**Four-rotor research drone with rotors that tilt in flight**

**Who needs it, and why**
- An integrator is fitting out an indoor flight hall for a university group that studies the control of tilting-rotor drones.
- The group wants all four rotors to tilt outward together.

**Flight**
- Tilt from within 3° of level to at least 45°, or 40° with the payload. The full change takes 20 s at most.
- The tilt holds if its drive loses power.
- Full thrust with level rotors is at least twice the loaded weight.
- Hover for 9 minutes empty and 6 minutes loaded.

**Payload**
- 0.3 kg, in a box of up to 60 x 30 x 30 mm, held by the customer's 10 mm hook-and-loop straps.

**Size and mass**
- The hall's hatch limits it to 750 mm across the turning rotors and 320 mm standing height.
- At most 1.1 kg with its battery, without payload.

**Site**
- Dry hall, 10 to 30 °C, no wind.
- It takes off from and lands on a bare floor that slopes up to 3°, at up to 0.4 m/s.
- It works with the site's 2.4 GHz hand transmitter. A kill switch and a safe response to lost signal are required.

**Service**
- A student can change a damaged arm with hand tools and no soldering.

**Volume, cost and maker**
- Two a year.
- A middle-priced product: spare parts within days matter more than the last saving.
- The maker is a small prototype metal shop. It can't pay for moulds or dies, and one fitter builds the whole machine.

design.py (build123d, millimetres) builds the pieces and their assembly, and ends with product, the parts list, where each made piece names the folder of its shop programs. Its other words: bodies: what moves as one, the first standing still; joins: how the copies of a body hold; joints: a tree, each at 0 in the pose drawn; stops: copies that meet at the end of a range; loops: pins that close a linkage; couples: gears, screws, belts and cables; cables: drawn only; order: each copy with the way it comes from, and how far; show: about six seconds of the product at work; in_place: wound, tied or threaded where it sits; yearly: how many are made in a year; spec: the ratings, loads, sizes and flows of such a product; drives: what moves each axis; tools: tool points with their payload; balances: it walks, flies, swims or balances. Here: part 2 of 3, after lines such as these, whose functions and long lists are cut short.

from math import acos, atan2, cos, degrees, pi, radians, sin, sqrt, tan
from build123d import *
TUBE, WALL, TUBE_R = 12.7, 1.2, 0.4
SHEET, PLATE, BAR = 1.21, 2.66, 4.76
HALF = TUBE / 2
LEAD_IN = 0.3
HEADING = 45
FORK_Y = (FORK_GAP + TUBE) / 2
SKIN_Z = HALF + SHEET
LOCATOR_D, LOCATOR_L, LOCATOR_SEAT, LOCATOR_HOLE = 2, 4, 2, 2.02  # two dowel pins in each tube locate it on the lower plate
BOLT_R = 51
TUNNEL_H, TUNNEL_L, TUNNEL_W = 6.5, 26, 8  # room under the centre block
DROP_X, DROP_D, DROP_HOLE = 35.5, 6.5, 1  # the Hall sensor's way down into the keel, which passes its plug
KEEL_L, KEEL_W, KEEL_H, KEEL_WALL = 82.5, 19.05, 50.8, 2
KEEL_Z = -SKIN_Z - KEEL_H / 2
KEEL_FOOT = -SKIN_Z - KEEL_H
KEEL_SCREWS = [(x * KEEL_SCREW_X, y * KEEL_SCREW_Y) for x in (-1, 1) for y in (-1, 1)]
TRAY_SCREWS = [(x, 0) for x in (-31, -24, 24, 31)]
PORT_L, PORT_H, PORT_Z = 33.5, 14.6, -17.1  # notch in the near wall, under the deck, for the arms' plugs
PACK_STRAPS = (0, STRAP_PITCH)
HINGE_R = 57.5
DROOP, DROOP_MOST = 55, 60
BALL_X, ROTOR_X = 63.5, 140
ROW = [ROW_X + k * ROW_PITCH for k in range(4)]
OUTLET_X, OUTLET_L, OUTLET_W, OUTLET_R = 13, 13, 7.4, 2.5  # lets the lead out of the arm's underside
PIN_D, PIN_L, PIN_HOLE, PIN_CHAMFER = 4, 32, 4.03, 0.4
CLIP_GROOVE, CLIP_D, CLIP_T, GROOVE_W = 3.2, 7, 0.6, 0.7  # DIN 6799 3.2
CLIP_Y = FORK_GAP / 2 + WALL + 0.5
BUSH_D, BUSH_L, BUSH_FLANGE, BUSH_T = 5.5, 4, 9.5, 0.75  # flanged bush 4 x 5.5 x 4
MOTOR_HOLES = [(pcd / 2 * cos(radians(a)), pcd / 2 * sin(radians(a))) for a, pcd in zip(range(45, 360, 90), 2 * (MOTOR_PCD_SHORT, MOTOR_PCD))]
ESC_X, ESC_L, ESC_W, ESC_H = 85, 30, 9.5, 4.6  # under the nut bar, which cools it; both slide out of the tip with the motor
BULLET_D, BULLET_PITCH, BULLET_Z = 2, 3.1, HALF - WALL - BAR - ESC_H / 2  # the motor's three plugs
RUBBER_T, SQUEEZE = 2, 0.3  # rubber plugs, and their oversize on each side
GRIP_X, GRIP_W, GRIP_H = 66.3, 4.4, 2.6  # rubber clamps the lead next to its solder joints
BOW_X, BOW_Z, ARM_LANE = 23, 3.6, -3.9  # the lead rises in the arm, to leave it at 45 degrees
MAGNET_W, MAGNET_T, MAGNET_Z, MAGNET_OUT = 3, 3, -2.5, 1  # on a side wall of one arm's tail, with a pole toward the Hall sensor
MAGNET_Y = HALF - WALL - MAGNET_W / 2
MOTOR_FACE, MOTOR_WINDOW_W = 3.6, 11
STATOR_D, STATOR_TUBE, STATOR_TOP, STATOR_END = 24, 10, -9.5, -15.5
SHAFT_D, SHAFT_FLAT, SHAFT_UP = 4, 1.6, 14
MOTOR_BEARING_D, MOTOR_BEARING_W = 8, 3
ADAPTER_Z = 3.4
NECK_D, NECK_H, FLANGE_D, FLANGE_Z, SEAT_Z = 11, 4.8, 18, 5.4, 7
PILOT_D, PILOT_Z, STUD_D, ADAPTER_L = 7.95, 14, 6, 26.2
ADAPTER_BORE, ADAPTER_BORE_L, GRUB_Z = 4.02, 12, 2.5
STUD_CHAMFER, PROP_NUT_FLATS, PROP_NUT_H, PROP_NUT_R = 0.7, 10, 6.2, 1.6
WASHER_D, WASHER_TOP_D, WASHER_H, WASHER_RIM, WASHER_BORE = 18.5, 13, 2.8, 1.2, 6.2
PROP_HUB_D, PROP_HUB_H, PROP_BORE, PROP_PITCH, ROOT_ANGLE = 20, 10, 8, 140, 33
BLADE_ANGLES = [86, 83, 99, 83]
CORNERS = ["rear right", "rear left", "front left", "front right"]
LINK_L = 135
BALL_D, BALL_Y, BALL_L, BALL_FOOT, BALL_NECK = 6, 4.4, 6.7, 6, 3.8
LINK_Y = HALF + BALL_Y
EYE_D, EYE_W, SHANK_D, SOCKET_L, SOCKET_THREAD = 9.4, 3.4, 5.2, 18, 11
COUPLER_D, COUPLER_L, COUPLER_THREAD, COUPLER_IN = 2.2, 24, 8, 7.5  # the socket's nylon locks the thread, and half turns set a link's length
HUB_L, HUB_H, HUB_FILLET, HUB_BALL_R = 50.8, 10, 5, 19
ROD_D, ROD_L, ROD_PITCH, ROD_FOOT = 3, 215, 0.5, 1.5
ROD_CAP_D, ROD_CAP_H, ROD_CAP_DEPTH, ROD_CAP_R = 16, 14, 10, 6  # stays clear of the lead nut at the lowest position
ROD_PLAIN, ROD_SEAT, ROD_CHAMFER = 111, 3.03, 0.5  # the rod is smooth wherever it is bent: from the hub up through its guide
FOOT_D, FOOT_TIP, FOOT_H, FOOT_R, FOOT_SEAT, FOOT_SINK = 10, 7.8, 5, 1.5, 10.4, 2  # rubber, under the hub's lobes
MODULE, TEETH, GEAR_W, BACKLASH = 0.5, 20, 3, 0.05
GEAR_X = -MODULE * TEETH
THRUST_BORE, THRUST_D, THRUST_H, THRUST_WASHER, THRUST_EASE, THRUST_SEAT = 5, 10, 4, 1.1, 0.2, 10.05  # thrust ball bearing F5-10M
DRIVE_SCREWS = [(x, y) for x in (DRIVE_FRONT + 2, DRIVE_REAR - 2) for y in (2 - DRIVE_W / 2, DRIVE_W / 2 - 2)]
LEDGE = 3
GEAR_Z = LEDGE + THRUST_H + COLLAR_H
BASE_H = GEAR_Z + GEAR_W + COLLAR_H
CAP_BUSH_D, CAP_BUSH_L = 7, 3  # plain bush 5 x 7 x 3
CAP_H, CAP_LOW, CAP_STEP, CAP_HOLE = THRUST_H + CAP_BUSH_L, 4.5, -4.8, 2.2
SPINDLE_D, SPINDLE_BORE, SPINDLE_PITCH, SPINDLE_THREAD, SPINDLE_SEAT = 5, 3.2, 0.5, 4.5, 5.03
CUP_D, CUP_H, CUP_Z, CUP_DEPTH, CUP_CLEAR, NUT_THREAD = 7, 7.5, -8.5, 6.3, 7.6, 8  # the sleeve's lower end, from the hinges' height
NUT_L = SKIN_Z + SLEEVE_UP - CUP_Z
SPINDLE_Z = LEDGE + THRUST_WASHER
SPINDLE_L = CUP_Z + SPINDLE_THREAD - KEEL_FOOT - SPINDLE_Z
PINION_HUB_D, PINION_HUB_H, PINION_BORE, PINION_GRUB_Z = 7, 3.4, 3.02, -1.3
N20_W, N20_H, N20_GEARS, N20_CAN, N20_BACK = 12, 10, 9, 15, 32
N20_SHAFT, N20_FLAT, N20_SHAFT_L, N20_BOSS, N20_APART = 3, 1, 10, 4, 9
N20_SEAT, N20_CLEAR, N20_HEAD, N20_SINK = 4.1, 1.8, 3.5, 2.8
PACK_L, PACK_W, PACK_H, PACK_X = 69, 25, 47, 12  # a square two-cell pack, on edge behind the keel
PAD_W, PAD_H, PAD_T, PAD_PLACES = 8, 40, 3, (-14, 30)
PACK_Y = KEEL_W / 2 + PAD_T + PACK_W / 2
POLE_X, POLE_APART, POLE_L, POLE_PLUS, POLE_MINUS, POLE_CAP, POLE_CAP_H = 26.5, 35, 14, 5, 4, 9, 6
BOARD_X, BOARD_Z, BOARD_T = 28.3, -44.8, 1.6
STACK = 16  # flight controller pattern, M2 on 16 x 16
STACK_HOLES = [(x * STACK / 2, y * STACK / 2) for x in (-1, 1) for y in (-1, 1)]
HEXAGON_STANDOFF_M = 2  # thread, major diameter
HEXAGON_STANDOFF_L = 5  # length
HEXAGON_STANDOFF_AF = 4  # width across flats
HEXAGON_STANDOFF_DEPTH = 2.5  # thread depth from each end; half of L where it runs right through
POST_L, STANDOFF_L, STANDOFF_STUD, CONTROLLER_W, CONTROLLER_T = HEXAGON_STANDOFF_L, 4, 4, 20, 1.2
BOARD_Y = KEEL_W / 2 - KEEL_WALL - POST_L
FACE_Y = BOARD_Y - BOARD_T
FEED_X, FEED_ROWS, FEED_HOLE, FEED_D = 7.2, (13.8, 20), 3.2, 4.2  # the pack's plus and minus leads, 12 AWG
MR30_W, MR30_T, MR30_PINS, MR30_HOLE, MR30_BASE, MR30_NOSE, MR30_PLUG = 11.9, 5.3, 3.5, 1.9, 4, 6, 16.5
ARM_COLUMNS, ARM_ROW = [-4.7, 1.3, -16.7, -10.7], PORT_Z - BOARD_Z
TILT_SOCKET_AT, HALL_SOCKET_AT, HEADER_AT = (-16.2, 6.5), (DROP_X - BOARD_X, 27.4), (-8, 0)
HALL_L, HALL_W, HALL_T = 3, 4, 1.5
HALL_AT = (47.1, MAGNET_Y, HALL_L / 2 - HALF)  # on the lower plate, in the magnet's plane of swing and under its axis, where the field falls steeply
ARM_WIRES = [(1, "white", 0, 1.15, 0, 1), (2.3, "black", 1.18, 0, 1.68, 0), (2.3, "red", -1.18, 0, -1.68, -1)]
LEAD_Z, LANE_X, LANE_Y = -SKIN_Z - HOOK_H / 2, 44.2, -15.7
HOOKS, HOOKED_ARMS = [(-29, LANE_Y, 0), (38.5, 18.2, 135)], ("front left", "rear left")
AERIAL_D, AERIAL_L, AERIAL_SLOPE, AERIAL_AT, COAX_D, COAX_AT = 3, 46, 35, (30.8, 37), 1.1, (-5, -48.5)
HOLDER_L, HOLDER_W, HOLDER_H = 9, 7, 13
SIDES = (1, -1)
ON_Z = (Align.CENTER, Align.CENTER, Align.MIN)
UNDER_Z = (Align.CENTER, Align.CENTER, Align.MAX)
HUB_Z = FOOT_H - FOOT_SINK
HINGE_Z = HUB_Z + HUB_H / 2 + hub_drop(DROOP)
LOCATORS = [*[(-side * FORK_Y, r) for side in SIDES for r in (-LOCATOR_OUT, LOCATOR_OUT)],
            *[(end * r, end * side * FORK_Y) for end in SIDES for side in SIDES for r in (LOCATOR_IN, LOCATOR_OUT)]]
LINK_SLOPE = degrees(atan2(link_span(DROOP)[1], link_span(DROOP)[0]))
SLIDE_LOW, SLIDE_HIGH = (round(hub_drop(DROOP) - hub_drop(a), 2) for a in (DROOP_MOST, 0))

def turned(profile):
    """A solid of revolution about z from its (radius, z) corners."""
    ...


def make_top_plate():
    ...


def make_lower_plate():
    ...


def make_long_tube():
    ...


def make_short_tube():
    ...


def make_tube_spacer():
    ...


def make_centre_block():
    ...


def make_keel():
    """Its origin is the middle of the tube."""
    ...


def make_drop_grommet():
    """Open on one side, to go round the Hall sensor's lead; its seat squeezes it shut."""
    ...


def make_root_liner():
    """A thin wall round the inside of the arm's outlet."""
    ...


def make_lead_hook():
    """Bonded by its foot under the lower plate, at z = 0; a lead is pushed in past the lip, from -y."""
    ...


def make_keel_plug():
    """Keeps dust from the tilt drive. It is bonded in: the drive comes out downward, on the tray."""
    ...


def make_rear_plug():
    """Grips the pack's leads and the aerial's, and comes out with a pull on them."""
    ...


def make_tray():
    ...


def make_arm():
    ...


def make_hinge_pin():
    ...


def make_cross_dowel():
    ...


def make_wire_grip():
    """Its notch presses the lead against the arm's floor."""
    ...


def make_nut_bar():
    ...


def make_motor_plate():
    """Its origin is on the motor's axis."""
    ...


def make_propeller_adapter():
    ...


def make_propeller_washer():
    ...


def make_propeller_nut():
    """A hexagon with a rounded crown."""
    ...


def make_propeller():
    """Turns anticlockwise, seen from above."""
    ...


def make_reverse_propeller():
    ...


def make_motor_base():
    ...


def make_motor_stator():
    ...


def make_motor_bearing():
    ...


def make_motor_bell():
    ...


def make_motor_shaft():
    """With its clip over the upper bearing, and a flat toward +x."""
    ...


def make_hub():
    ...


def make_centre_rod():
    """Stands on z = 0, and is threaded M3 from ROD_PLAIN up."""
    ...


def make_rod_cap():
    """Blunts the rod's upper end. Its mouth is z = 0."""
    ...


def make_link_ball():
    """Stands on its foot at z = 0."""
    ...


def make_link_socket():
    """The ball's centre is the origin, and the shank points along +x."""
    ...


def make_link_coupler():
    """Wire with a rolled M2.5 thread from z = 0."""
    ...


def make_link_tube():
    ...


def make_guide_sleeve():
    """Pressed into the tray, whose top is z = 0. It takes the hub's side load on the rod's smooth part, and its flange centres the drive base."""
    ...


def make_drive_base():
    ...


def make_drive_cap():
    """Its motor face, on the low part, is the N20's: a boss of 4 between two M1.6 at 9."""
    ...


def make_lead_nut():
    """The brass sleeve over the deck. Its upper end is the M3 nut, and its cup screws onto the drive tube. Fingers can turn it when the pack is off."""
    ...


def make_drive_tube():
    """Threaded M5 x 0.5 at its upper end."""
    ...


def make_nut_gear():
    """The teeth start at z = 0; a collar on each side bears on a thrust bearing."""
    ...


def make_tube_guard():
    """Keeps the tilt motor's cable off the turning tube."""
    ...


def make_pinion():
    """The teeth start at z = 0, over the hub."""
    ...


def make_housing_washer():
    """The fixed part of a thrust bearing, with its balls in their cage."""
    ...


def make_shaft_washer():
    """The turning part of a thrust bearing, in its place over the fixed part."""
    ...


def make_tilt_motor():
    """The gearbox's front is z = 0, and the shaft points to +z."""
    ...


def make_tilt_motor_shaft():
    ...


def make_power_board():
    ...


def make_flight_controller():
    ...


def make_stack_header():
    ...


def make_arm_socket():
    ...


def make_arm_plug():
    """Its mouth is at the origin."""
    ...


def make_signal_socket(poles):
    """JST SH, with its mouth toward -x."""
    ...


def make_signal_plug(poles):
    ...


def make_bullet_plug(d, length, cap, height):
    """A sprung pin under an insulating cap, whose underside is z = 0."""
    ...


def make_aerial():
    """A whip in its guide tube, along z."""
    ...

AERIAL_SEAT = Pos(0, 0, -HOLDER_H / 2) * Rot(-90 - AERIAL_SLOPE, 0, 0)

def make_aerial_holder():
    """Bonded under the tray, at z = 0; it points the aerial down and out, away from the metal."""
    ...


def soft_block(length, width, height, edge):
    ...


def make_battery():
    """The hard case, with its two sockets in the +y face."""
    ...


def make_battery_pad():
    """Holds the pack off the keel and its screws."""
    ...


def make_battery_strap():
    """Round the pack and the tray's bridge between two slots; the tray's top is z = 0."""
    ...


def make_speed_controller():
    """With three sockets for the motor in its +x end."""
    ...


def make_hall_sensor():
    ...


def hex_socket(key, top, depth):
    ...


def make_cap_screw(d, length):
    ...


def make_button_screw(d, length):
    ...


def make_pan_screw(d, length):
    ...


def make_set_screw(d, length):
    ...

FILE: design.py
def make_nut(d, flats, hexagon, insert=0):
    corner, height = flats / 2 / cos(pi / 6), hexagon + insert
    collar = [(0.47 * flats, hexagon), (0.4 * flats, height)] if insert else []
    with BuildPart() as nut:
        add(hex_socket(flats, height, height))
        add(turned([(d / 2, 0), (flats / 2, 0), (corner, 0.1 * d), (corner, hexagon - 0.1 * d), (flats / 2, hexagon), *collar, (d / 2, height)]), mode=Mode.INTERSECT)
    return nut.part


def make_e_clip():
    with BuildPart() as clip:
        with BuildSketch():
            Circle(CLIP_D / 2)
            Circle(CLIP_GROOVE / 2, mode=Mode.SUBTRACT)
            Polygon((0, -1.35), (-1, -1.35), (-CLIP_D / 2, -2), (-CLIP_D / 2, 2), (-1, 1.35), (0, 1.35), align=None, mode=Mode.SUBTRACT)
        extrude(amount=CLIP_T)
    return clip.part


def make_hinge_bush():
    """The flange's underside is z = 0."""
    end = BUSH_T - BUSH_L
    return turned([(PIN_D / 2 + 0.02, end), (BUSH_D / 2 - LEAD_IN, end), (BUSH_D / 2, end + 0.5), (BUSH_D / 2, 0), (BUSH_FLANGE / 2, 0),
                   (BUSH_FLANGE / 2, BUSH_T), (PIN_D / 2 + 0.2, BUSH_T), (PIN_D / 2 + 0.02, BUSH_T - 0.2)])


def make_cap_bush():
    return turned([(SPINDLE_D / 2 + 0.02, 0), (CAP_BUSH_D / 2 - LEAD_IN, 0), (CAP_BUSH_D / 2, 0.5), (CAP_BUSH_D / 2, CAP_BUSH_L), (SPINDLE_D / 2 + 0.02, CAP_BUSH_L)])


def make_locating_pin():
    with BuildPart() as pin:
        Cylinder(LOCATOR_D / 2, LOCATOR_L, align=ON_Z)
        chamfer(pin.edges().filter_by(GeomType.CIRCLE), 0.2)
    return pin.part


def make_foot():
    """Its adhesive face is z = 0."""
    with BuildPart() as foot:
        Cone(FOOT_TIP / 2, FOOT_D / 2, FOOT_H, align=UNDER_Z)
        fillet(foot.edges().group_by(Axis.Z)[0], FOOT_R)
    return foot.part


def make_magnet():
    return soft_block(MAGNET_W, MAGNET_W, MAGNET_T, 0.1)


def make_hexagon_standoff_standoff():
    up = (Align.CENTER, Align.CENTER, Align.MIN)
    with BuildPart() as standoff:
        Cylinder(0.59 * HEXAGON_STANDOFF_AF, HEXAGON_STANDOFF_L, align=up)
        chamfer(standoff.edges().filter_by(GeomType.CIRCLE), 0.08 * HEXAGON_STANDOFF_AF)  # turned ends, which cut the hexagon's corners
        with BuildSketch():
            RegularPolygon(HEXAGON_STANDOFF_AF / 2, 6, major_radius=False, rotation=30)
        extrude(amount=HEXAGON_STANDOFF_L, mode=Mode.INTERSECT)
        with Locations((0, 0, 0), (0, 0, HEXAGON_STANDOFF_L - HEXAGON_STANDOFF_DEPTH)):
            Cylinder(HEXAGON_STANDOFF_M / 2, HEXAGON_STANDOFF_DEPTH, align=up, mode=Mode.SUBTRACT)  # threads, at their major diameter
    return standoff.part


def make_standoff():
    with BuildPart() as standoff:
        add(hex_socket(4, STANDOFF_L, STANDOFF_L))
        Cylinder(2 / 2, STANDOFF_STUD, align=UNDER_Z)
        with Locations((0, 0, STANDOFF_L)):
            Hole(2 / 2, STANDOFF_L - 0.6)
    return standoff.part


# Places

BODY = Pos(0, 0, HINGE_Z) * Rot(0, 0, HEADING)
HUB = Pos(0, 0, HUB_Z) * Rot(0, 0, HEADING)
FORKS = [BODY * Rot(0, 0, 90 * k) for k in range(4)]
HINGES = [fork * Pos(HINGE_R, 0, 0) for fork in FORKS]
ARMS = [hinge * Rot(0, DROOP, 0) for hinge in HINGES]
MOTORS = [arm * Pos(ROTOR_X, 0, HALF) for arm in ARMS]
ROTORS = [motor * Rot(0, 0, angle) for motor, angle in zip(MOTORS, BLADE_ANGLES)]
ADAPTERS = [rotor * Pos(0, 0, ADAPTER_Z) for rotor in ROTORS]
LOBES = [HUB * Rot(0, 0, 90 * k) * Pos(HUB_BALL_R, 0, HUB_H / 2) for k in range(4)]
LINKS = [lobe * Pos(0, side * LINK_Y, 0) * Rot(0, -LINK_SLOPE, 0) for lobe in LOBES for side in SIDES]
LINK_ENDS = [end for link in LINKS for end in (link, link * Pos(LINK_L, 0, 0) * Rot(0, 180, 0))]
DRIVE = BODY * Pos(0, 0, KEEL_FOOT)
THRUSTS = [DRIVE * Pos(0, 0, LEDGE), DRIVE * Pos(0, 0, BASE_H + THRUST_H) * Rot(180, 0, 0)]
PINION = DRIVE * Pos(GEAR_X, 0, GEAR_Z) * Rot(0, 0, 180)
TILT_MOTOR = DRIVE * Pos(GEAR_X, 0, BASE_H + CAP_LOW) * Rot(0, 0, -90) * Rot(180, 0, 0)
PACK = DRIVE * Pos(PACK_X, PACK_Y, 0)
HOLDER = DRIVE * Pos(*AERIAL_AT, -PLATE)
BOARD = BODY * Pos(BOARD_X, BOARD_Y, BOARD_Z) * Rot(90, 0, 0)
BOARD_FACE = BOARD * Pos(0, 0, BOARD_T)
ARM_SOCKETS = [BOARD_FACE * Pos(column, ARM_ROW) for column in ARM_COLUMNS]
TILT_SOCKET, HALL_SOCKET = BOARD_FACE * Pos(*TILT_SOCKET_AT), BOARD_FACE * Pos(*HALL_SOCKET_AT) * Rot(0, 0, -90)


def sideways(y):
    """On the face at y, with z pointing out of it."""
    return Pos(0, y, 0) * Rot(-90 if y > 0 else 90, 0, 0)


BALL_SEATS = [place * sideways(side * HALF) for lobe, arm in zip(LOBES, ARMS) for side in SIDES for place in (lobe, arm * Pos(BALL_X, 0, 0))]
POLES = [PACK * Pos(POLE_X, 0, (PACK_H - side * POLE_APART) / 2) * sideways(PACK_W / 2) for side in SIDES]
BOLTS = [fork * Pos(BOLT_R, side * FORK_Y, 0) for fork in FORKS for side in SIDES]

if __name__ == "__main__":
    long_tube, short_tube, arm, pin, clip, bush = make_long_tube(), make_short_tube(), make_arm(), make_hinge_pin(), make_e_clip(), make_hinge_bush()
    frame_screw, frame_nut, keel_screw = make_button_screw(4, 22), make_nut(4, 7, 3.2, 1.8), make_cap_screw(2, 4)
    dowel, nut_bar, motor_plate, plate_screw, motor_screw = make_cross_dowel(), make_nut_bar(), make_motor_plate(), make_button_screw(4, 8), make_button_screw(3, 6)
    motor_base, stator, motor_bearing, bell, motor_shaft = make_motor_base(), make_motor_stator(), make_motor_bearing(), make_motor_bell(), make_motor_shaft()
    adapter, grub, washer, propeller_nut = make_propeller_adapter(), make_set_screw(3, 4), make_propeller_washer(), make_propeller_nut()
    propeller, reverse_propeller, speed_controller = make_propeller(), make_reverse_propeller(), make_speed_controller()
    ball, socket, coupler, link_tube, ball_screw = make_link_ball(), make_link_socket(), make_link_coupler(), make_link_tube(), make_cap_screw(2.5, 12)
    housing_washer, shaft_washer, tilt_screw, tray_screw = make_housing_washer(), make_shaft_washer(), make_pan_screw(1.6, 3), make_cap_screw(2, 5)
    base_screw, cap_screw, long_cap_screw = make_cap_screw(2, 6), make_cap_screw(2, 8), make_cap_screw(2, 10)
    post, standoff, stack_screw, arm_socket, arm_plug = make_hexagon_standoff_standoff(), make_standoff(), make_pan_screw(2, 4), make_arm_socket(), make_arm_plug()
    root_liner, wire_grip, hook, motor_plug = make_root_liner(), make_wire_grip(), make_lead_hook(), make_bullet_plug(BULLET_D, 6, 2.9, 6)
    spacer, locating_pin, foot, pad, strap = make_tube_spacer(), make_locating_pin(), make_foot(), make_battery_pad(), make_battery_strap()
    assembly = Compound(children=[
        BODY * Pos(0, 0, HALF) * make_top_plate(),  # Top plate-1
        BODY * Pos(0, 0, -SKIN_Z) * make_lower_plate(),  # Lower plate-1
        *[FORKS[1] * Pos(0, side * FORK_Y, 0) * long_tube for side in SIDES],  # Long tube
        *[fork * Pos(0, side * FORK_Y, 0) * short_tube for fork in FORKS[::2] for side in SIDES],  # Short tube
        FORKS[1] * Pos(0, 0, -HALF) * make_centre_block(),  # Centre block-1
        BODY * Pos(0, 0, TUNNEL_H - HALF) * Rot(180, 0, 0) * bush,  # Nut bush-1
        *[BODY * Pos(x, y, -SKIN_Z) * locating_pin for x, y in LOCATORS],  # Locating pin
        *[bolt * Pos(0, 0, WALL - HALF) * spacer for bolt in BOLTS],  # Tube spacer
        *[bolt * Pos(0, 0, SKIN_Z) * frame_screw for bolt in BOLTS],  # Frame screw
        *[bolt * Pos(0, 0, -SKIN_Z) * Rot(180, 0, 0) * frame_nut for bolt in BOLTS],  # Frame nut
        BODY * Pos(0, 0, KEEL_Z) * make_keel(),  # Keel-1
        *[BODY * Pos(x, y, -HALF) * keel_screw for x, y in KEEL_SCREWS],  # Keel screw
        BODY * Pos(DROP_X, 0, -HALF - RUBBER_T) * make_drop_grommet(),  # Drop grommet-1
        *[BODY * Pos(x, y, -SKIN_Z) * Rot(0, 0, angle) * hook for x, y, angle in HOOKS],  # Lead hook
        DRIVE * Pos(0, 0, -PLATE) * make_tray(),  # Tray-1
        *[DRIVE * Pos(x, y, -PLATE) * Rot(180, 0, 0) * tray_screw for x, y in TRAY_SCREWS],  # Tray screw
        DRIVE * make_guide_sleeve(),  # Guide sleeve-1
        *[hinge * Rot(90, 0, 0) * pin for hinge in HINGES],  # Hinge pin
        *[hinge * sideways(side * CLIP_Y) * clip for hinge in HINGES for side in SIDES],  # Pin clip
        *[place * arm for place in ARMS],  # Arm
        *[place * Pos(OUTLET_X, 0, -HALF) * root_liner for place in ARMS],  # Root liner
        *[place * Plane.YZ.offset(GRIP_X).location * wire_grip for place in ARMS],  # Wire grip
        *[place * sideways(side * HALF) * bush for place in ARMS for side in SIDES],  # Hinge bush
        *[place * Pos(BALL_X, 0, 0) * Rot(90, 0, 0) * dowel for place in ARMS],  # Cross dowel
        *[place * Pos(ESC_X, 0, HALF - WALL - BAR - ESC_H) * speed_controller for place in ARMS],  # Speed controller
        *[place * Pos(ESC_X + ESC_L / 2, y * BULLET_PITCH, BULLET_Z) * Rot(0, 90, 0) * motor_plug for place in ARMS for y in (-1, 0, 1)],  # Motor plug
        *[place * Pos((ROW[0] + ROW[-1]) / 2, 0, HALF - WALL - BAR) * nut_bar for place in ARMS],  # Nut bar
        *[place * motor_plate for place in MOTORS],  # Motor plate
        *[place * Pos(x, 0, HALF + PLATE) * plate_screw for place in ARMS for x in (ROW[0], ROW[-1])],  # Plate screw
        *[place * Pos(x, y, PLATE) * motor_screw for place in MOTORS for x, y in MOTOR_HOLES[1::2]],  # Motor screw
        *[place * motor_base for place in MOTORS],  # Motor base
        *[place * stator for place in MOTORS],  # Motor stator
        *[place * Pos(0, 0, z) * motor_bearing for place in MOTORS for z in (-MOTOR_BEARING_W / 2, STATOR_END + MOTOR_BEARING_W / 2)],  # Motor bearing
        *[place * bell for place in ROTORS],  # Motor bell
        *[place * motor_shaft for place in ROTORS],  # Motor shaft
        *[place * adapter for place in ADAPTERS[::2]],  # Propeller adapter
        *[place * adapter for place in ADAPTERS[1::2]],  # Reverse adapter
        *[place * Pos(SHAFT_FLAT + 4, 0, GRUB_Z) * Rot(0, 90, 0) * grub for place in ADAPTERS],  # Adapter set screw
        *[place * Pos(0, 0, SEAT_Z) * propeller for place in ADAPTERS[::2]],  # Propeller
        *[place * Pos(0, 0, SEAT_Z) * reverse_propeller for place in ADAPTERS[1::2]],  # Reverse propeller
        *[place * Pos(0, 0, SEAT_Z + PROP_HUB_H) * washer for place in ADAPTERS],  # Propeller washer
        *[place * Pos(0, 0, SEAT_Z + PROP_HUB_H + WASHER_H) * propeller_nut for place in ADAPTERS[::2]],  # Propeller nut
        *[place * Pos(0, 0, SEAT_Z + PROP_HUB_H + WASHER_H) * propeller_nut for place in ADAPTERS[1::2]],  # Reverse nut
        HUB * make_hub(),  # Hub-1
        HUB * Pos(0, 0, ROD_FOOT) * make_centre_rod(),  # Centre rod-1
        HUB * Pos(0, 0, ROD_FOOT + ROD_L - ROD_CAP_DEPTH) * make_rod_cap(),  # Rod cap-1
        *[lobe * Pos(0, 0, FOOT_SINK - HUB_H / 2) * foot for lobe in LOBES],  # Foot
        HUB * Rot(0, 0, 45) * Pos(ROD_D / 2 + 8, 0, HUB_H / 2) * Rot(0, 90, 0) * make_set_screw(3, 8),  # Hub set screw-1
        *[place * Rot(0, 90, 0) * Pos(0, 0, LINK_L / 2) * link_tube for place in LINKS],  # Link tube
        *[place * Rot(0, 90, 0) * Pos(0, 0, SOCKET_L - COUPLER_IN) * coupler for place in LINK_ENDS],  # Link coupler
        *[place * Rot(90, 0, 0) * socket for place in LINK_ENDS],  # Link socket
        *[place * ball for place in BALL_SEATS],  # Link ball
        *[place * Pos(0, 0, BALL_L) * ball_screw for place in BALL_SEATS[::2]],  # Hub ball screw
        *[place * Pos(0, 0, BALL_L) * ball_screw for place in BALL_SEATS[1::2]],  # Arm ball screw
        DRIVE * make_drive_base(),  # Drive base-1
        *[DRIVE * Pos(x, y, -PLATE) * Rot(180, 0, 0) * base_screw for x, y in DRIVE_SCREWS],  # Base screw
        DRIVE * Pos(0, 0, BASE_H) * make_drive_cap(),  # Drive cap-1
        *[DRIVE * Pos(x, y, BASE_H + CAP_LOW) * cap_screw for x, y in DRIVE_SCREWS[:2]],  # Cap screw
        *[DRIVE * Pos(x, y, BASE_H + CAP_H) * long_cap_screw for x, y in DRIVE_SCREWS[2:]],  # Long cap screw
        DRIVE * Pos(0, 0, BASE_H + THRUST_H) * make_cap_bush(),  # Cap bush-1
        *[place * housing_washer for place in THRUSTS],  # Housing washer
        *[place * shaft_washer for place in THRUSTS],  # Shaft washer
        DRIVE * Pos(0, 0, GEAR_Z) * Rot(0, 0, 180 / TEETH) * make_nut_gear(),  # Nut gear-1
        DRIVE * Pos(0, 0, SPINDLE_Z) * make_drive_tube(),  # Drive tube-1
        DRIVE * Pos(0, 0, BASE_H + CAP_H) * make_tube_guard(),  # Tube guard-1
        BODY * Pos(0, 0, CUP_Z) * make_lead_nut(),  # Lead nut-1
        PINION * make_pinion(),  # Pinion-1
        PINION * Pos(N20_FLAT + 2.5, 0, PINION_GRUB_Z) * Rot(0, 90, 0) * make_set_screw(2, 2.5),  # Pinion set screw-1
        TILT_MOTOR * make_tilt_motor(),  # Tilt motor-1
        TILT_MOTOR * make_tilt_motor_shaft(),  # Tilt motor shaft-1
        *[TILT_MOTOR * Pos(side * N20_APART / 2, 0, CAP_LOW - N20_SINK) * tilt_screw for side in SIDES],  # Tilt motor screw
        BOARD * make_power_board(),  # Power board-1
        *[BOARD * Pos(x, y, -POST_L) * post for x, y in STACK_HOLES],  # Board post
        *[BOARD * Pos(x, y, -POST_L - KEEL_WALL) * Rot(180, 0, 0) * stack_screw for x, y in STACK_HOLES],  # Post screw
        *[BOARD_FACE * Pos(x, y) * standoff for x, y in STACK_HOLES],  # Standoff
        BOARD_FACE * Pos(*HEADER_AT) * make_stack_header(),  # Stack header-1
        BOARD_FACE * Pos(0, 0, STANDOFF_L) * make_flight_controller(),  # Flight controller-1
        *[BOARD_FACE * Pos(x, y, STANDOFF_L + CONTROLLER_T) * stack_screw for x, y in STACK_HOLES],  # Controller screw
        *[place * arm_socket for place in ARM_SOCKETS],  # Arm socket
        *[place * Pos(0, 0, MR30_BASE) * arm_plug for place in ARM_SOCKETS],  # Arm plug
        TILT_SOCKET * make_signal_socket(6),  # Tilt socket-1
        TILT_SOCKET * make_signal_plug(6),  # Tilt plug-1
        HALL_SOCKET * make_signal_socket(3),  # Hall socket-1
        HALL_SOCKET * make_signal_plug(3),  # Hall plug-1
        *[DRIVE * Pos(x, (KEEL_W + PAD_T) / 2, (PACK_H - PAD_H) / 2) * pad for x in PAD_PLACES],  # Battery pad
        PACK * make_battery(),  # Battery-1
        *[DRIVE * Pos(x, 0, 0) * strap for x in PACK_STRAPS],  # Battery strap
        POLES[0] * make_bullet_plug(POLE_PLUS, POLE_L, POLE_CAP, POLE_CAP_H),  # Plus plug-1
        POLES[1] * make_bullet_plug(POLE_MINUS, POLE_L, POLE_CAP, POLE_CAP_H),  # Minus plug-1
        BODY * Pos(0, 0, KEEL_Z) * Plane.YZ.offset(-KEEL_L / 2).location * make_keel_plug(),  # Keel plug-1
        BODY * Pos(0, 0, KEEL_Z) * Plane.YZ.offset(KEEL_L / 2 - RUBBER_T).location * make_rear_plug(),  # Rear plug-1
        HOLDER * make_aerial_holder(),  # Aerial holder-1
        HOLDER * AERIAL_SEAT * Pos(0, 0, -HOLDER_L / 2) * make_aerial(),  # Aerial-1
        FORKS[0] * Pos(*HALL_AT) * Rot(0, 90, 0) * make_hall_sensor(),  # Hall sensor-1
        ARMS[0] * Pos(-HALF - MAGNET_OUT, MAGNET_Y, MAGNET_Z) * Rot(0, 90, 0) * make_magnet(),  # Magnet-1
    ])


def point(place, *at):
    return [round(v, 3) for v in (place * Pos(*at or (0, 0, 0))).position]


def way(place, *along):
    return [round(v, 5) for v in (place * Pos(*along)).position - place.position]


def copies(name, *numbers):
    return [f"{name}-{n}" for n in numbers]


def run(body, place, corners, d):
    """A wire's way on one body: straight between the corners, and round each at a little over three diameters."""
    corners = [Vector(c) for c in corners]
    ways = [(b - a).normalized() for a, b in zip(corners, corners[1:])]
    stations = [(corners[0], ways[0])]
    for corner, into, out in zip(corners[1:], ways, ways[1:]):
        tangent = max(3.2 * d * tan(radians(into.get_angle(out)) / 2), 1)
        stations += [(corner - into * tangent, into), (corner + out * tangent, out)]
    stations.append((corners[-1], ways[-1]))
    return [[body, point(place, *at), way(place, *along)] for k, (at, along) in enumerate(stations) if k == 0 or (at - stations[k - 1][0]).length > 0.3]


def beside(corners, across, lift):
    """The corners of a core that lies beside and over its lead's middle line."""
    corners = [Vector(c) for c in corners]
    ways = [(b - a).normalized() for a, b in zip(corners, corners[1:])]
    moved = []
    for corner, into, out in zip(corners, ways[:1] + ways, ways + ways[-1:]):
        side = Vector(0, 0, 1).cross(into).normalized()
        shift = side * across + into.cross(side) * lift
        moved.append(corner + shift - into * shift.dot(into + out) / into.dot(into + out))
    return moved


# Each arm's lead under the deck, from its hinge to the turn behind its plug. The hinge takes up 12 mm: the bends here give 8 or more, and the bow in the arm 4.
LEAD_WAYS = [
    [(46.5, 0, -12), (48.5, -18, -20), (48.5, -36, PORT_Z)],
    [(0, 43.5, -11), (33, 43.5, LEAD_Z), (33, 23.7, LEAD_Z), (LANE_X, 12.5, LEAD_Z), (LANE_X, -29, LEAD_Z)],
    [(-46.8, 0, -11.3), (-43, LANE_Y, -9), (-34, LANE_Y, LEAD_Z), (-7, LANE_Y, LEAD_Z), (-7, -31, -11)],
    [(0, -52, -12), (-15, -36, -12)],
]


def arm_wire(k, d, colour, across, lift, flat, pin):
    """From a speed controller, under the dowel, out of the arm's underside and along the deck's to its plug."""
    fall = BOW_Z + HALF + 3.5
    inside = [(ESC_X - ESC_L / 2, 0, ARM_LANE), (BALL_X - 2 * HALF, 0, ARM_LANE), (BOW_X, 0, BOW_Z), (BOW_X - fall, 0, BOW_Z - fall)]
    outlet = point(BODY.inverse() * ARMS[k], *inside[-1])
    x, turn, z = BOARD_X + ARM_COLUMNS[k], LEAD_WAYS[k][-1][1], PORT_Z + pin * MR30_PINS
    lay, bend_d = ((flat, 0), max(wire[0] for wire in ARM_WIRES)) if CORNERS[k] in HOOKED_ARMS else ((across, lift), d)
    *along, last = beside([outlet, *LEAD_WAYS[k], (x, turn, z)], *lay)
    under_deck = [*along, (x, last.Y, z), (x, FACE_Y - MR30_BASE - MR30_PLUG, z)]
    return {"d": d, "finish": f"{colour} rubber", "through": run(f"{CORNERS[k]} arm", ARMS[k], beside(inside, across, lift), d) + run("body", BODY, under_deck, bend_d)[2:]}


def phase_wire(k, side):
    """From its plug in a speed controller, under the nut bar, to the motor's windings."""
    start, end, y = ESC_X + ESC_L / 2 + 6, ROTOR_X - STATOR_D / 2 + 1, side * 1.9
    corners = [(start, side * BULLET_PITCH, BULLET_Z), (ROW[-1] + 2, side * BULLET_PITCH, BULLET_Z), (ROW[-1] + 10, y, 0.7), (end, y, 0.7)]
    return {"d": 1.8, "finish": "black rubber", "through": run(f"{CORNERS[k]} arm", ARMS[k], corners, 1.8)}


def battery_wire(colour, row, pole):
    """From the power board, through the rear plug and round the pack's end to its plug."""
    y, z, behind = FACE_Y - FEED_D / 2, BOARD_Z + row, PACK_X + PACK_L / 2 + 10
    x, outside, height = point(BODY.inverse() * pole, 0, 0, POLE_CAP_H / 2)
    corners = [(BOARD_X + FEED_X, y, z), (behind, y, z), (behind, outside, height), (x + POLE_CAP / 2, outside, height)]
    return {"d": FEED_D, "finish": f"{colour} rubber", "through": run("body", BODY, corners, FEED_D)}


def tilt_cable():
    """Six cores, flat, from the gear motor's encoder board past the guard to its plug, with a loop that lets the boards slide out."""
    x, side, y, z = GEAR_X + N20_H / 2 + 0.5, -5.4, FACE_Y - 1.6, BOARD_Z + TILT_SOCKET_AT[1]
    top, low, plug = KEEL_FOOT + BASE_H + CAP_LOW + N20_GEARS + N20_CAN + 2.5, z + 3, BOARD_X + TILT_SOCKET_AT[0] - 4.2
    corners = [(x, side, top), (x, side, low), (2, side, low), (2, side, top), (plug - 2.6, y, top), (plug - 2.6, y, z), (plug, y, z)]
    return {"d": 0.8, "finish": "grey rubber", "through": run("body", BODY, corners, 0.8)}


def hall_cable():
    """Three cores, up from the sensor, across to the grommet and into its plug."""
    x, y, z, high = HALL_AT[0] + HALL_T / 2, HALL_AT[1], HALL_AT[2] + HALL_L / 2, 0.6
    corners = [(x, y, z), (x, y, high), (DROP_X, 0, high), (DROP_X, 0, -SKIN_Z - KEEL_WALL), (DROP_X, FACE_Y - 1.6, BOARD_Z + HALL_SOCKET_AT[1] + 4.2)]
    return {"d": 1.2, "finish": "black rubber", "through": run("body", BODY, corners, 1.2)}


def aerial_cable():
    """Coaxial, from the flight controller through the rear plug and under the tray."""
    (y, z), behind, seat = COAX_AT, KEEL_L / 2 + 4, BODY.inverse() * HOLDER * AERIAL_SEAT
    bend, foot = point(seat, 0, 0, -HOLDER_L), point(seat, 0, 0, -HOLDER_L / 2)
    corners = [(BOARD_X + STACK / 2, y, z), (behind, y, z), (behind, 2, bend[2]), (bend[0], 14, bend[2]), bend, foot]
    return {"d": COAX_D, "finish": "grey rubber", "through": run("body", BODY, corners, COAX_D)}


def made(name, material, finish="aluminium", **more):
    return {name: {"folder": name.lower().replace(" ", "_"), "material": material, "finish": finish, **more}}


def bought(name, sold_as, material, finish, grams, **more):
    return {name: {"bought": sold_as, "material": material, "finish": finish, "grams": grams, **more}}


def standard(name, sold_as, finish="stainless steel", **more):
    return {name: {"bought": sold_as, "finish": finish, **more}}


def thread(d, pitch, start, end, male=False, hand="right"):
    return {"male": male, "d": d, "pitch": pitch, "hand": hand, "from": list(start), "to": list(end)}


ALUMINIUM, EXTRUSION = "aluminium 6061-T6", "aluminium 6063-T6"
OUTRUNNER = "brushless outrunner motor 30 x 19.5, 1600 KV, 18 A, 23 A for 15 s, M3 on 16 x 19, shaft 4 through the base"
GEAR_MOTOR = "micro metal gear motor N20 high power, 6 V, 50:1, 590 rpm, 0.084 N m and 1.6 A at stall, encoder"
BALL_LINK = "ball link M2.5, nylon socket on a 6 mm brass ball with a foot"
BEARING = "thrust ball bearing F5-10M, 5 x 10 x 4, static rating 830 N"
BUSH = "flanged plain bush 4 x 5.5 x 4, flange 9.5, plastic"
UP, DOWN = [0, 0, 1], [0, 0, -1]
LINK_NAMES = [f"{corner} link {letter}" for corner in CORNERS for letter in "ab"]
ROTOR_JOINTS = [f"{corner} rotor" for corner in CORNERS]


def pair(name, k):
    return copies(name, 2 * k + 1, 2 * k + 2)


def one(k, *names):
    return [f"{name}-{k + 1}" for name in names]


def motor_plugs(k):
    return copies("Motor plug", *range(3 * k + 1, 3 * k + 4))


def handed(k):
    """The adapter, propeller and nut of a rotor."""
    names = ("Reverse adapter", "Reverse propeller", "Reverse nut") if k % 2 else ("Propeller adapter", "Propeller", "Propeller nut")
    return one(k // 2, *names)


def put(names, place, along, travel):
    return {"put": [names] if isinstance(names, str) else names, "from": way(place, *along), "travel": travel}


def tube_steps(k, tube):
    return [{"group": f"tube {k + 1}", "steps": [{"put": [tube]}, put(pair("Locating pin", k), BODY, DOWN, 6)]}, put(f"@tube {k + 1}", BODY, UP, 15)]


def arm_steps(k):
    """An arm is built and wired on the bench, with a plug on its lead. Its pin and that plug are all that join it to the body."""
    arm, motor, n = ARMS[k], MOTORS[k], k + 1
    unit = one(k, "Motor base", "Motor stator", "Motor bell", "Motor shaft") + pair("Motor bearing", k)
    return [{"group": f"arm {n}", "steps": [
        {"put": [f"Arm-{n}"]},
        *([put("Magnet-1", arm, (-1, 0, 0), 10)] if k == 0 else []),
        *[put(bush, arm, (0, side, 0), 8) for bush, side in zip(pair("Hinge bush", k), SIDES)],
        put(f"Root liner-{n}", arm, DOWN, 5),
        put(f"Cross dowel-{n}", arm, (0, 1, 0), 16),
        put(f"Wire grip-{n}", arm, (1, 0, 0), 58),
        {"group": f"driver {n}", "steps": [{"put": [f"Nut bar-{n}"]}, put(f"Speed controller-{n}", arm, DOWN, 5), *[put(plug, arm, (1, 0, 0), 8) for plug in motor_plugs(k)]]},
        put(f"@driver {n}", arm, (1, 0, 0), 55),
        put(f"Motor plate-{n}", arm, UP, 10),
        put(pair("Plate screw", k), arm, UP, 12),
        put(unit, motor, DOWN, 35),
        put(pair("Motor screw", k), motor, UP, 10),
        put(handed(k)[0], motor, UP, 15),
        put(f"Adapter set screw-{n}", ROTORS[k], (1, 0, 0), 10)]},
        put(f"@arm {n}", arm, (1, 0, 0), 30),
        put(f"Hinge pin-{n}", HINGES[k], (0, 1, 0), 38),
        put(pair("Pin clip", k), HINGES[k], (1, 0, 0), 12),
        {"put": [f"Arm plug-{n}"], "path": [way(BOARD, 0, 0, 18), way(BOARD, 50, 0, 0)]}]


def link_steps(j):
    link, side = LINKS[j], SIDES[j % 2]
    ends = [(2 * j + 1, -1), (2 * j + 2, 1)]
    return [{"group": f"link {j + 1}", "steps": [
        {"put": [f"Link tube-{j + 1}"]},
        *[put(f"Link coupler-{n}", link, (out, 0, 0), 16) for n, out in ends],
        *[put([f"Link socket-{n}", f"Link ball-{n}"], link, (out, 0, 0), 12) for n, out in ends]]},
        put(f"@link {j + 1}", link, (0, 0, -1), 30),
        put(one(j, "Hub ball screw", "Arm ball screw"), link, (0, side, 0), 14)]


def spin(turns):
    return {name: 360 * turns * (-1) ** k for k, name in enumerate(ROTOR_JOINTS)}


CAP_SCREWS = pair("Cap screw", 0) + pair("Long cap screw", 0)
FRAME_TUBES = pair("Long tube", 0) + copies("Short tube", 1, 2, 3, 4)
LOCKED = [
    *[(screw, f"{tapped}-{k + 1}") for k in range(4) for name, tapped in (("Motor screw", "Motor base"), ("Plate screw", "Nut bar"), ("Arm ball screw", "Cross dowel"))
      for screw in pair(name, k)],
    *[(f"Adapter set screw-{k + 1}", handed(k)[0]) for k in range(4)],
    *[(screw, "Hub-1") for screw in (*copies("Hub ball screw", *range(1, 9)), "Hub set screw-1")],
    *[(f"{name}-{n}", tapped) for name, tapped in (("Keel screw", "Keel-1"), ("Tray screw", "Keel-1"), ("Base screw", "Drive base-1")) for n in range(1, 5)],
    *[(screw, "Drive base-1") for screw in CAP_SCREWS], ("Lead nut-1", "Drive tube-1"),
    *[(f"{name}-{n}", f"{tapped}-{n}") for name, tapped in (("Post screw", "Board post"), ("Controller screw", "Standoff")) for n in range(1, 5)],
    *[(screw, "Tilt motor-1") for screw in pair("Tilt motor screw", 0)], ("Pinion set screw-1", "Pinion-1"),
]

product = {
    "name": "Tilting-rotor quadcopter with a parallel linkage",
    "yearly": 2,
    "pieces": {
        **made("Top plate", ALUMINIUM), **made("Lower plate", ALUMINIUM), **made("Long tube", EXTRUSION), **made("Short tube", EXTRUSION),

        **made("Centre block", ALUMINIUM), **made("Guide sleeve", "phosphor bronze", "bronze"), **made("Keel", EXTRUSION), **made("Tray", ALUMINIUM),
        **made("Arm", EXTRUSION), **made("Hinge pin", "stainless steel 303", "stainless steel"), **made("Cross dowel", ALUMINIUM),
        **made("Nut bar", ALUMINIUM), **made("Motor plate", ALUMINIUM), **made("Propeller washer", ALUMINIUM),
        **made("Propeller adapter", ALUMINIUM), **made("Reverse adapter", ALUMINIUM),
        **made("Hub", ALUMINIUM), **made("Link coupler", "stainless steel 304", "stainless steel"),
        **made("Drive base", ALUMINIUM), **made("Drive cap", ALUMINIUM),
        **made("Lead nut", "brass C360", "brass", threads=[thread(ROD_D, ROD_PITCH, (0, 0, NUT_L), (0, 0, NUT_L - NUT_THREAD)), thread(SPINDLE_D, SPINDLE_PITCH, (0, 0, 0), (0, 0, CUP_DEPTH))]),
        **made("Drive tube", "brass C260", "brass", threads=[thread(SPINDLE_D, SPINDLE_PITCH, (0, 0, SPINDLE_L), (0, 0, SPINDLE_L - CUP_DEPTH), male=True)]),
        **made("Nut gear", "brass C360", "brass"), **made("Tube guard", "PA12", "grey plastic"),
        **made("Centre rod", "alloy steel 42CrMo4", "blackened steel", threads=[thread(ROD_D, ROD_PITCH, (0, 0, ROD_L), (0, 0, ROD_PLAIN), male=True)]),
        **made("Rod cap", "PA12", "grey plastic", threads=[thread(ROD_D, ROD_PITCH, (0, 0, 0), (0, 0, ROD_CAP_DEPTH))]),
        **made("Pinion", "stainless steel 303", "stainless steel"), **made("Power board", "FR4", "green plastic"),
        **made("Lead hook", "PA12", "grey plastic"), **made("Drop grommet", "rubber EPDM", "black rubber"),
        **made("Aerial holder", "PA12", "grey plastic"), **made("Root liner", "PA12", "grey plastic"), **made("Tube spacer", ALUMINIUM),
        **made("Wire grip", "rubber EPDM", "grey rubber"), **made("Rear plug", "rubber EPDM", "black rubber"), **made("Keel plug", "rubber EPDM", "black rubber"),
        **bought("Motor base", OUTRUNNER, "aluminium", "aluminium", 7, threads=[thread(3, 0.5, (x, y, 0), (x, y, -MOTOR_FACE)) for x, y in MOTOR_HOLES]),
        **bought("Motor stator", OUTRUNNER, "copper on silicon steel", "copper", 19),
        **bought("Motor bearing", OUTRUNNER, "bearing steel", "steel", 0.6),
        **bought("Motor bell", OUTRUNNER, "steel and magnets", "black paint", 14),
        **bought("Motor shaft", OUTRUNNER, "steel", "steel", 3.3),
        **bought("Propeller", "propeller 254 x 140, anticlockwise, bore 8", "carbon-filled PA6", "#15191a plastic", 12),
        **bought("Reverse propeller", "propeller 254 x 140, clockwise, bore 8", "carbon-filled PA6", "#15191a plastic", 12),
        **bought("Propeller nut", "propeller nut M6, black anodised", "aluminium", "black paint", 1, threads=[thread(STUD_D, 1, (0, 0, 0), (0, 0, PROP_NUT_H))]),
        **bought("Reverse nut", "propeller nut M6, left-hand thread, black anodised", "aluminium", "black paint", 1,
                 threads=[thread(STUD_D, 1, (0, 0, 0), (0, 0, PROP_NUT_H), hand="left")]),
        **bought("Link socket", BALL_LINK, "PA6", "black plastic", 0.5, threads=[thread(2.5, 0.45, (SOCKET_L, 0, 0), (SOCKET_L - SOCKET_THREAD, 0, 0))]),
        **bought("Link ball", BALL_LINK, "brass", "brass", 0.9),
        **bought("Link tube", "pultruded carbon tube 3 x 2.3, 83 long", "carbon fibre", "black plastic", 0.4),
        **bought("Hinge bush", BUSH, "filled pa6 with solid lubricant", "dark grey plastic", 0.12),
        **bought("Nut bush", BUSH, "filled pa6 with solid lubricant", "dark grey plastic", 0.12),
        **bought("Cap bush", "plain bush 5 x 7 x 3, plastic", "filled pa6 with solid lubricant", "dark grey plastic", 0.08),
        **bought("Housing washer", BEARING, "bearing steel", "steel", 0.8), **bought("Shaft washer", BEARING, "bearing steel", "steel", 0.4),
        **bought("Foot", "self-adhesive rubber foot 10 x 5, 1.5 kg", "polyurethane", "clear", 0.33),
        **bought("Tilt motor", GEAR_MOTOR, "steel", "zinc steel", 10.5, threads=[thread(1.6, 0.35, (x, 0, 0), (x, 0, -1.5)) for x in (-N20_APART / 2, N20_APART / 2)]),
        **bought("Tilt motor shaft", GEAR_MOTOR, "steel", "steel", 1.5),
        **bought("Speed controller", "slim brushless speed controller 30 A, 2 to 4 cells, with shunt and settable current limit, 30 x 9.5 x 4.6", "FR4", "black plastic", 3),
        **bought("Motor plug", "gold bullet plug 2 mm, 25 A, sleeved", "brass", "black plastic", 0.2),
        **bought("Flight controller", "flight controller 16 x 16 with gyroscope, accelerometer, barometer, pack voltage monitor and 2.4 GHz receiver with U.FL socket, 2 to 4 cells, 1 W",
                 "FR4", "black plastic", 3),
        **bought("Aerial", "2.4 GHz whip aerial in a guide tube 3 x 46, on a coaxial lead with U.FL plug", "PA6", "grey plastic", 0.5),
        **bought("Stack header", "pin header and socket 2 x 6, pitch 1.27, 4 high, keyed", "PA6", "black plastic", 0.3),
        **bought("Battery", "hard-case lithium polymer pack 2S, square size 69 x 47 x 25, 7.4 V, 3300 mAh, 50C, with 5 and 4 mm bullet sockets", "lithium polymer", "light grey plastic", 150),
        **bought("Battery pad", "self-adhesive closed-cell foam tape 8 x 3, 40 long", "foam", "grey rubber", 0.1),
        **bought("Battery strap", "rubberised hook-and-loop strap 10 x 200", "nylon webbing", "light grey plastic", 1.2, flexible=True),
        **bought("Plus plug", "low-profile gold bullet plug 5 mm with insulating cap, 120 A", "brass", "red plastic", 2.2),
        **bought("Minus plug", "low-profile gold bullet plug 4 mm with insulating cap, 90 A", "brass", "black plastic", 1.6),
        **bought("Magnet", "neodymium block magnet 3 x 3 x 3, N42", "neodymium", "blackened steel", 0.2),
        **bought("Arm socket", "MR30 upright board connector, 3 poles, 15 A, 30 A peak", "PA6", "yellow plastic", 1),
        **bought("Arm plug", "MR30 cable plug, 3 poles, 15 A, 30 A peak", "PA6", "yellow plastic", 1.2),
        **bought("Hall socket", "JST SH board socket, 3 poles, side entry", "PA6", "white plastic", 0.1),
        **bought("Hall plug", "JST SH cable plug, 3 poles", "PA6", "white plastic", 0.05),
        **bought("Tilt socket", "JST SH board socket, 6 poles, side entry", "PA6", "white plastic", 0.2),
        **bought("Tilt plug", "JST SH cable plug, 6 poles", "PA6", "white plastic", 0.1),
        **bought("Hall sensor", "linear Hall sensor SS49E, 3.3 V", "epoxy", "black plastic", 0.1),
        **bought("Board post", "hexagon standoff M2 x 5, female-female, 4 across flats, brass", "brass", "brass", 0.49,
                 threads=[thread(2, 0.4, (0, 0, end), (0, 0, POST_L / 2)) for end in (0, POST_L)]),
        **bought("Standoff", "male-female hexagon standoff M2 x 4 + 4, 4 across flats, brass", "brass", "brass", 0.5,
                 threads=[thread(2, 0.4, (0, 0, STANDOFF_L), (0, 0, 0.6)), thread(2, 0.4, (0, 0, 0), (0, 0, -STANDOFF_STUD), male=True)]),
        **standard("Frame screw", "ISO7380 M4x22"), **standard("Frame nut", "ISO10511 M4", "zinc steel"), **standard("Keel screw", "ISO4762 M2x4"),
        **standard("Plate screw", "ISO7380 M4x8"), **standard("Motor screw", "ISO7380 M3x6"), **standard("Pin clip", "DIN6799 3.2"),
        **standard("Adapter set screw", "ISO4026 M3x4"),
        **standard("Hub ball screw", "ISO4762 M2.5x12", "blackened steel"), **standard("Arm ball screw", "ISO4762 M2.5x12"),
        **standard("Hub set screw", "ISO4026 M3x8"), **standard("Pinion set screw", "ISO4026 M2x2.5"),
        **standard("Tray screw", "ISO4762 M2x5"), **standard("Base screw", "ISO4762 M2x6"), **standard("Locating pin", "ISO2338 2x4"),
        **standard("Cap screw", "ISO4762 M2x8"), **standard("Long cap screw", "ISO4762 M2x10"), **standard("Tilt motor screw", "ISO7045 M1.6x3"),
        **standard("Post screw", "ISO7045 M2x4"), **standard("Controller screw", "ISO7045 M2x4"),
    },
    "bodies": {
        "body": ["Top plate-1", "Lower plate-1", "Keel-1"],
        "hub": ["Hub-1", "Centre rod-1", "Rod cap-1", "Hub set screw-1", *copies("Foot", 1, 2, 3, 4), *copies("Link ball", *range(1, 17, 2)), *copies("Hub ball screw", *range(1, 9))],
        "lead nut": ["Lead nut-1", "Drive tube-1", "Nut gear-1", *pair("Shaft washer", 0)],
        "pinion": ["Pinion-1", "Pinion set screw-1", "Tilt motor shaft-1"],
        **{f"{corner} arm": [*one(k, "Arm", "Cross dowel", "Speed controller", "Nut bar", "Motor plate", "Motor base", "Motor stator", "Root liner", "Wire grip"), *motor_plugs(k),
                             *[c for name in ("Hinge bush", "Plate screw", "Motor screw", "Motor bearing", "Arm ball screw") for c in pair(name, k)],
                             *copies("Link ball", 4 * k + 2, 4 * k + 4), *(["Magnet-1"] if k == 0 else [])] for k, corner in enumerate(CORNERS)},
        **{name: [*one(k, "Motor bell", "Motor shaft", "Adapter set screw", "Propeller washer"), *handed(k)]
           for k, name in enumerate(ROTOR_JOINTS)},
        **{name: [f"Link tube-{j + 1}", *pair("Link coupler", j), *pair("Link socket", j)] for j, name in enumerate(LINK_NAMES)},
    },
    "joins": [
        ["Hall sensor-1", "Lower plate-1", "glue"], ["Magnet-1", "Arm-1", "glue"],
        ["Guide sleeve-1", "Tray-1", "press"], ["Nut bush-1", "Centre block-1", "press"], ["Cap bush-1", "Drive cap-1", "press"],
        ["Nut gear-1", "Drive tube-1", "solder"], ["Tube guard-1", "Drive cap-1", "glue"], ["Centre rod-1", "Hub-1", "glue"], ["Rod cap-1", "Centre rod-1", "glue"],
        *[[pin, tube, "press"] for k, tube in enumerate(FRAME_TUBES) for pin in pair("Locating pin", k)],
        *[[name, "Hub-1", "glue"] for name in copies("Foot", 1, 2, 3, 4)],
        *[[name, "Keel-1", "glue"] for name in pair("Battery pad", 0)], ["Keel plug-1", "Keel-1", "glue"], ["Rear plug-1", "Keel-1", "press"],
        *[[name, held, "tie"] for name in pair("Battery strap", 0) for held in ("Battery-1", "Tray-1")],
        # The header is two halves that unplug
        *[[name, "Power board-1", "solder"] for name in (*copies("Arm socket", 1, 2, 3, 4), "Tilt socket-1", "Hall socket-1", "Stack header-1")],
        # Plugged in by hand
        *[[*names, "press"] for names in (("Plus plug-1", "Battery-1"), ("Minus plug-1", "Battery-1"), ("Tilt plug-1", "Tilt socket-1"), ("Hall plug-1", "Hall socket-1"))],
        *[[*one(k, "Arm plug", "Arm socket"), "press"] for k in range(4)],
        *[[name, f"Speed controller-{k + 1}", "press"] for k in range(4) for name in motor_plugs(k)],
        *[[name, f"Arm-{k + 1}", "press"] for k in range(4) for name in (*pair("Hinge bush", k), *one(k, "Cross dowel", "Wire grip"))],
        *[[*one(k, *names), "glue"] for k in range(4) for names in (("Speed controller", "Nut bar"), ("Root liner", "Arm"))],
        *[[name, "Lower plate-1", "glue"] for name in pair("Lead hook", 0)],
        ["Drop grommet-1", "Lower plate-1", "press"], ["Aerial holder-1", "Tray-1", "glue"], ["Aerial-1", "Aerial holder-1", "glue"],
        *[[name, f"Link tube-{j + 1}", "glue"] for j in range(8) for name in pair("Link coupler", j)],
        *[[screw, tapped, "glue"] for screw, tapped in LOCKED],  # medium thread locker, which a key undoes
    ],
    "joints": [
        {"name": "slide", "type": "slide", "on": "body", "moves": "hub", "at": point(DRIVE), "axis": UP, "range": [SLIDE_LOW, SLIDE_HIGH]},
        {"name": "lead nut", "type": "hinge", "on": "body", "moves": "lead nut", "at": point(DRIVE, 0, 0, GEAR_Z), "axis": UP},
        {"name": "pinion", "type": "hinge", "on": "body", "moves": "pinion", "at": point(DRIVE, GEAR_X, 0, GEAR_Z), "axis": UP},
        *[{"name": f"{corner} hinge", "type": "hinge", "on": "body", "moves": f"{corner} arm", "at": point(hinge), "axis": way(hinge, 0, -1, 0),
           "range": [DROOP - DROOP_MOST, DROOP]} for corner, hinge in zip(CORNERS, HINGES)],
        *[{"name": name, "type": "hinge", "on": f"{corner} arm", "moves": name, "at": point(motor), "axis": way(motor, *UP)}
          for name, corner, motor in zip(ROTOR_JOINTS, CORNERS, MOTORS)],
        *[{"name": name, "type": "hinge", "on": f"{CORNERS[j // 2]} arm", "moves": name, "at": point(LINKS[j], LINK_L, 0, 0), "axis": way(LINKS[j], 0, 1, 0)}
          for j, name in enumerate(LINK_NAMES)],
    ],
    "loops": [{"between": [name, "hub"], "type": "ball", "at": point(link), "axis": way(link, 0, 1, 0)} for name, link in zip(LINK_NAMES, LINKS)],
    # The controller counts its limits from the Hall sensor, 2 degrees short of these stops, which only catch an overrun.
    # The tongues' bevels and the dowel holes are cut in one set-up, so the low stop lies within 1 degree; the blades would meet at 62.8.
    "stops": [{"joint": "slide", "at": end, "between": ["Arm-1", "Lower plate-1"]} for end in (SLIDE_LOW, SLIDE_HIGH)],
    "couples": [
        {"follows": "lead nut", "drive": "slide", "ratio": -360 / ROD_PITCH, "between": ["Lead nut-1", "Centre rod-1"]},
        {"follows": "pinion", "drive": "lead nut", "ratio": -1, "between": ["Pinion-1", "Nut gear-1"]},
    ],
    # It weighs 0.97 kg with its pack. Lift falls with the cosine of the droop, so the controller allows 55 degrees in flight, and 45 with the payload.
    # Beyond 55 degrees the arms are only parked, with the rotors stopped. On the ground the rotors may start only within 30 degrees of level.
    # A rotor gives 5.6 N at its rated 0.10 N m (18 A), and 7 N at 6,750 rpm and 0.125 N m, which is about full throttle on two cells.
    # Hovering asks 2.4 N of it with level arms, 3.1 N with the payload, 4.2 N at 55 degrees, and 4.4 N with the payload at 45.
    # The M3 screw takes 0.31 N mm a newton, and its lead of 3.4 degrees locks itself. Held to 0.5 A, which spares the stops, the gear motor
    # gives 22 N mm, or 70 N at the slide, and its rated 13 N mm gives 40 N at 600 rpm. Hovering asks 30 N at most, the guide's friction 4 N, and full thrust 62 N.
    # A landing at 0.5 m/s puts 300 N through the feet, the rod and the upper thrust bearing; the rod would buckle at 1,100 N.
    "drives": [
        {"joint": "slide", "by": ["Tilt motor-1", "Tilt motor shaft-1"], "rated": 40, "peak": 70, "speed": 5},
        *[{"joint": name, "by": one(k, "Motor stator", "Motor bell"), "rated": 0.1, "peak": 0.125, "speed": 40500} for k, name in enumerate(ROTOR_JOINTS)],
    ],
    "tools": [{"on": "Tray-1", "at": point(BODY, 0, 0, KEEL_FOOT), "payload_kg": 0.3}],
    "balances": True,
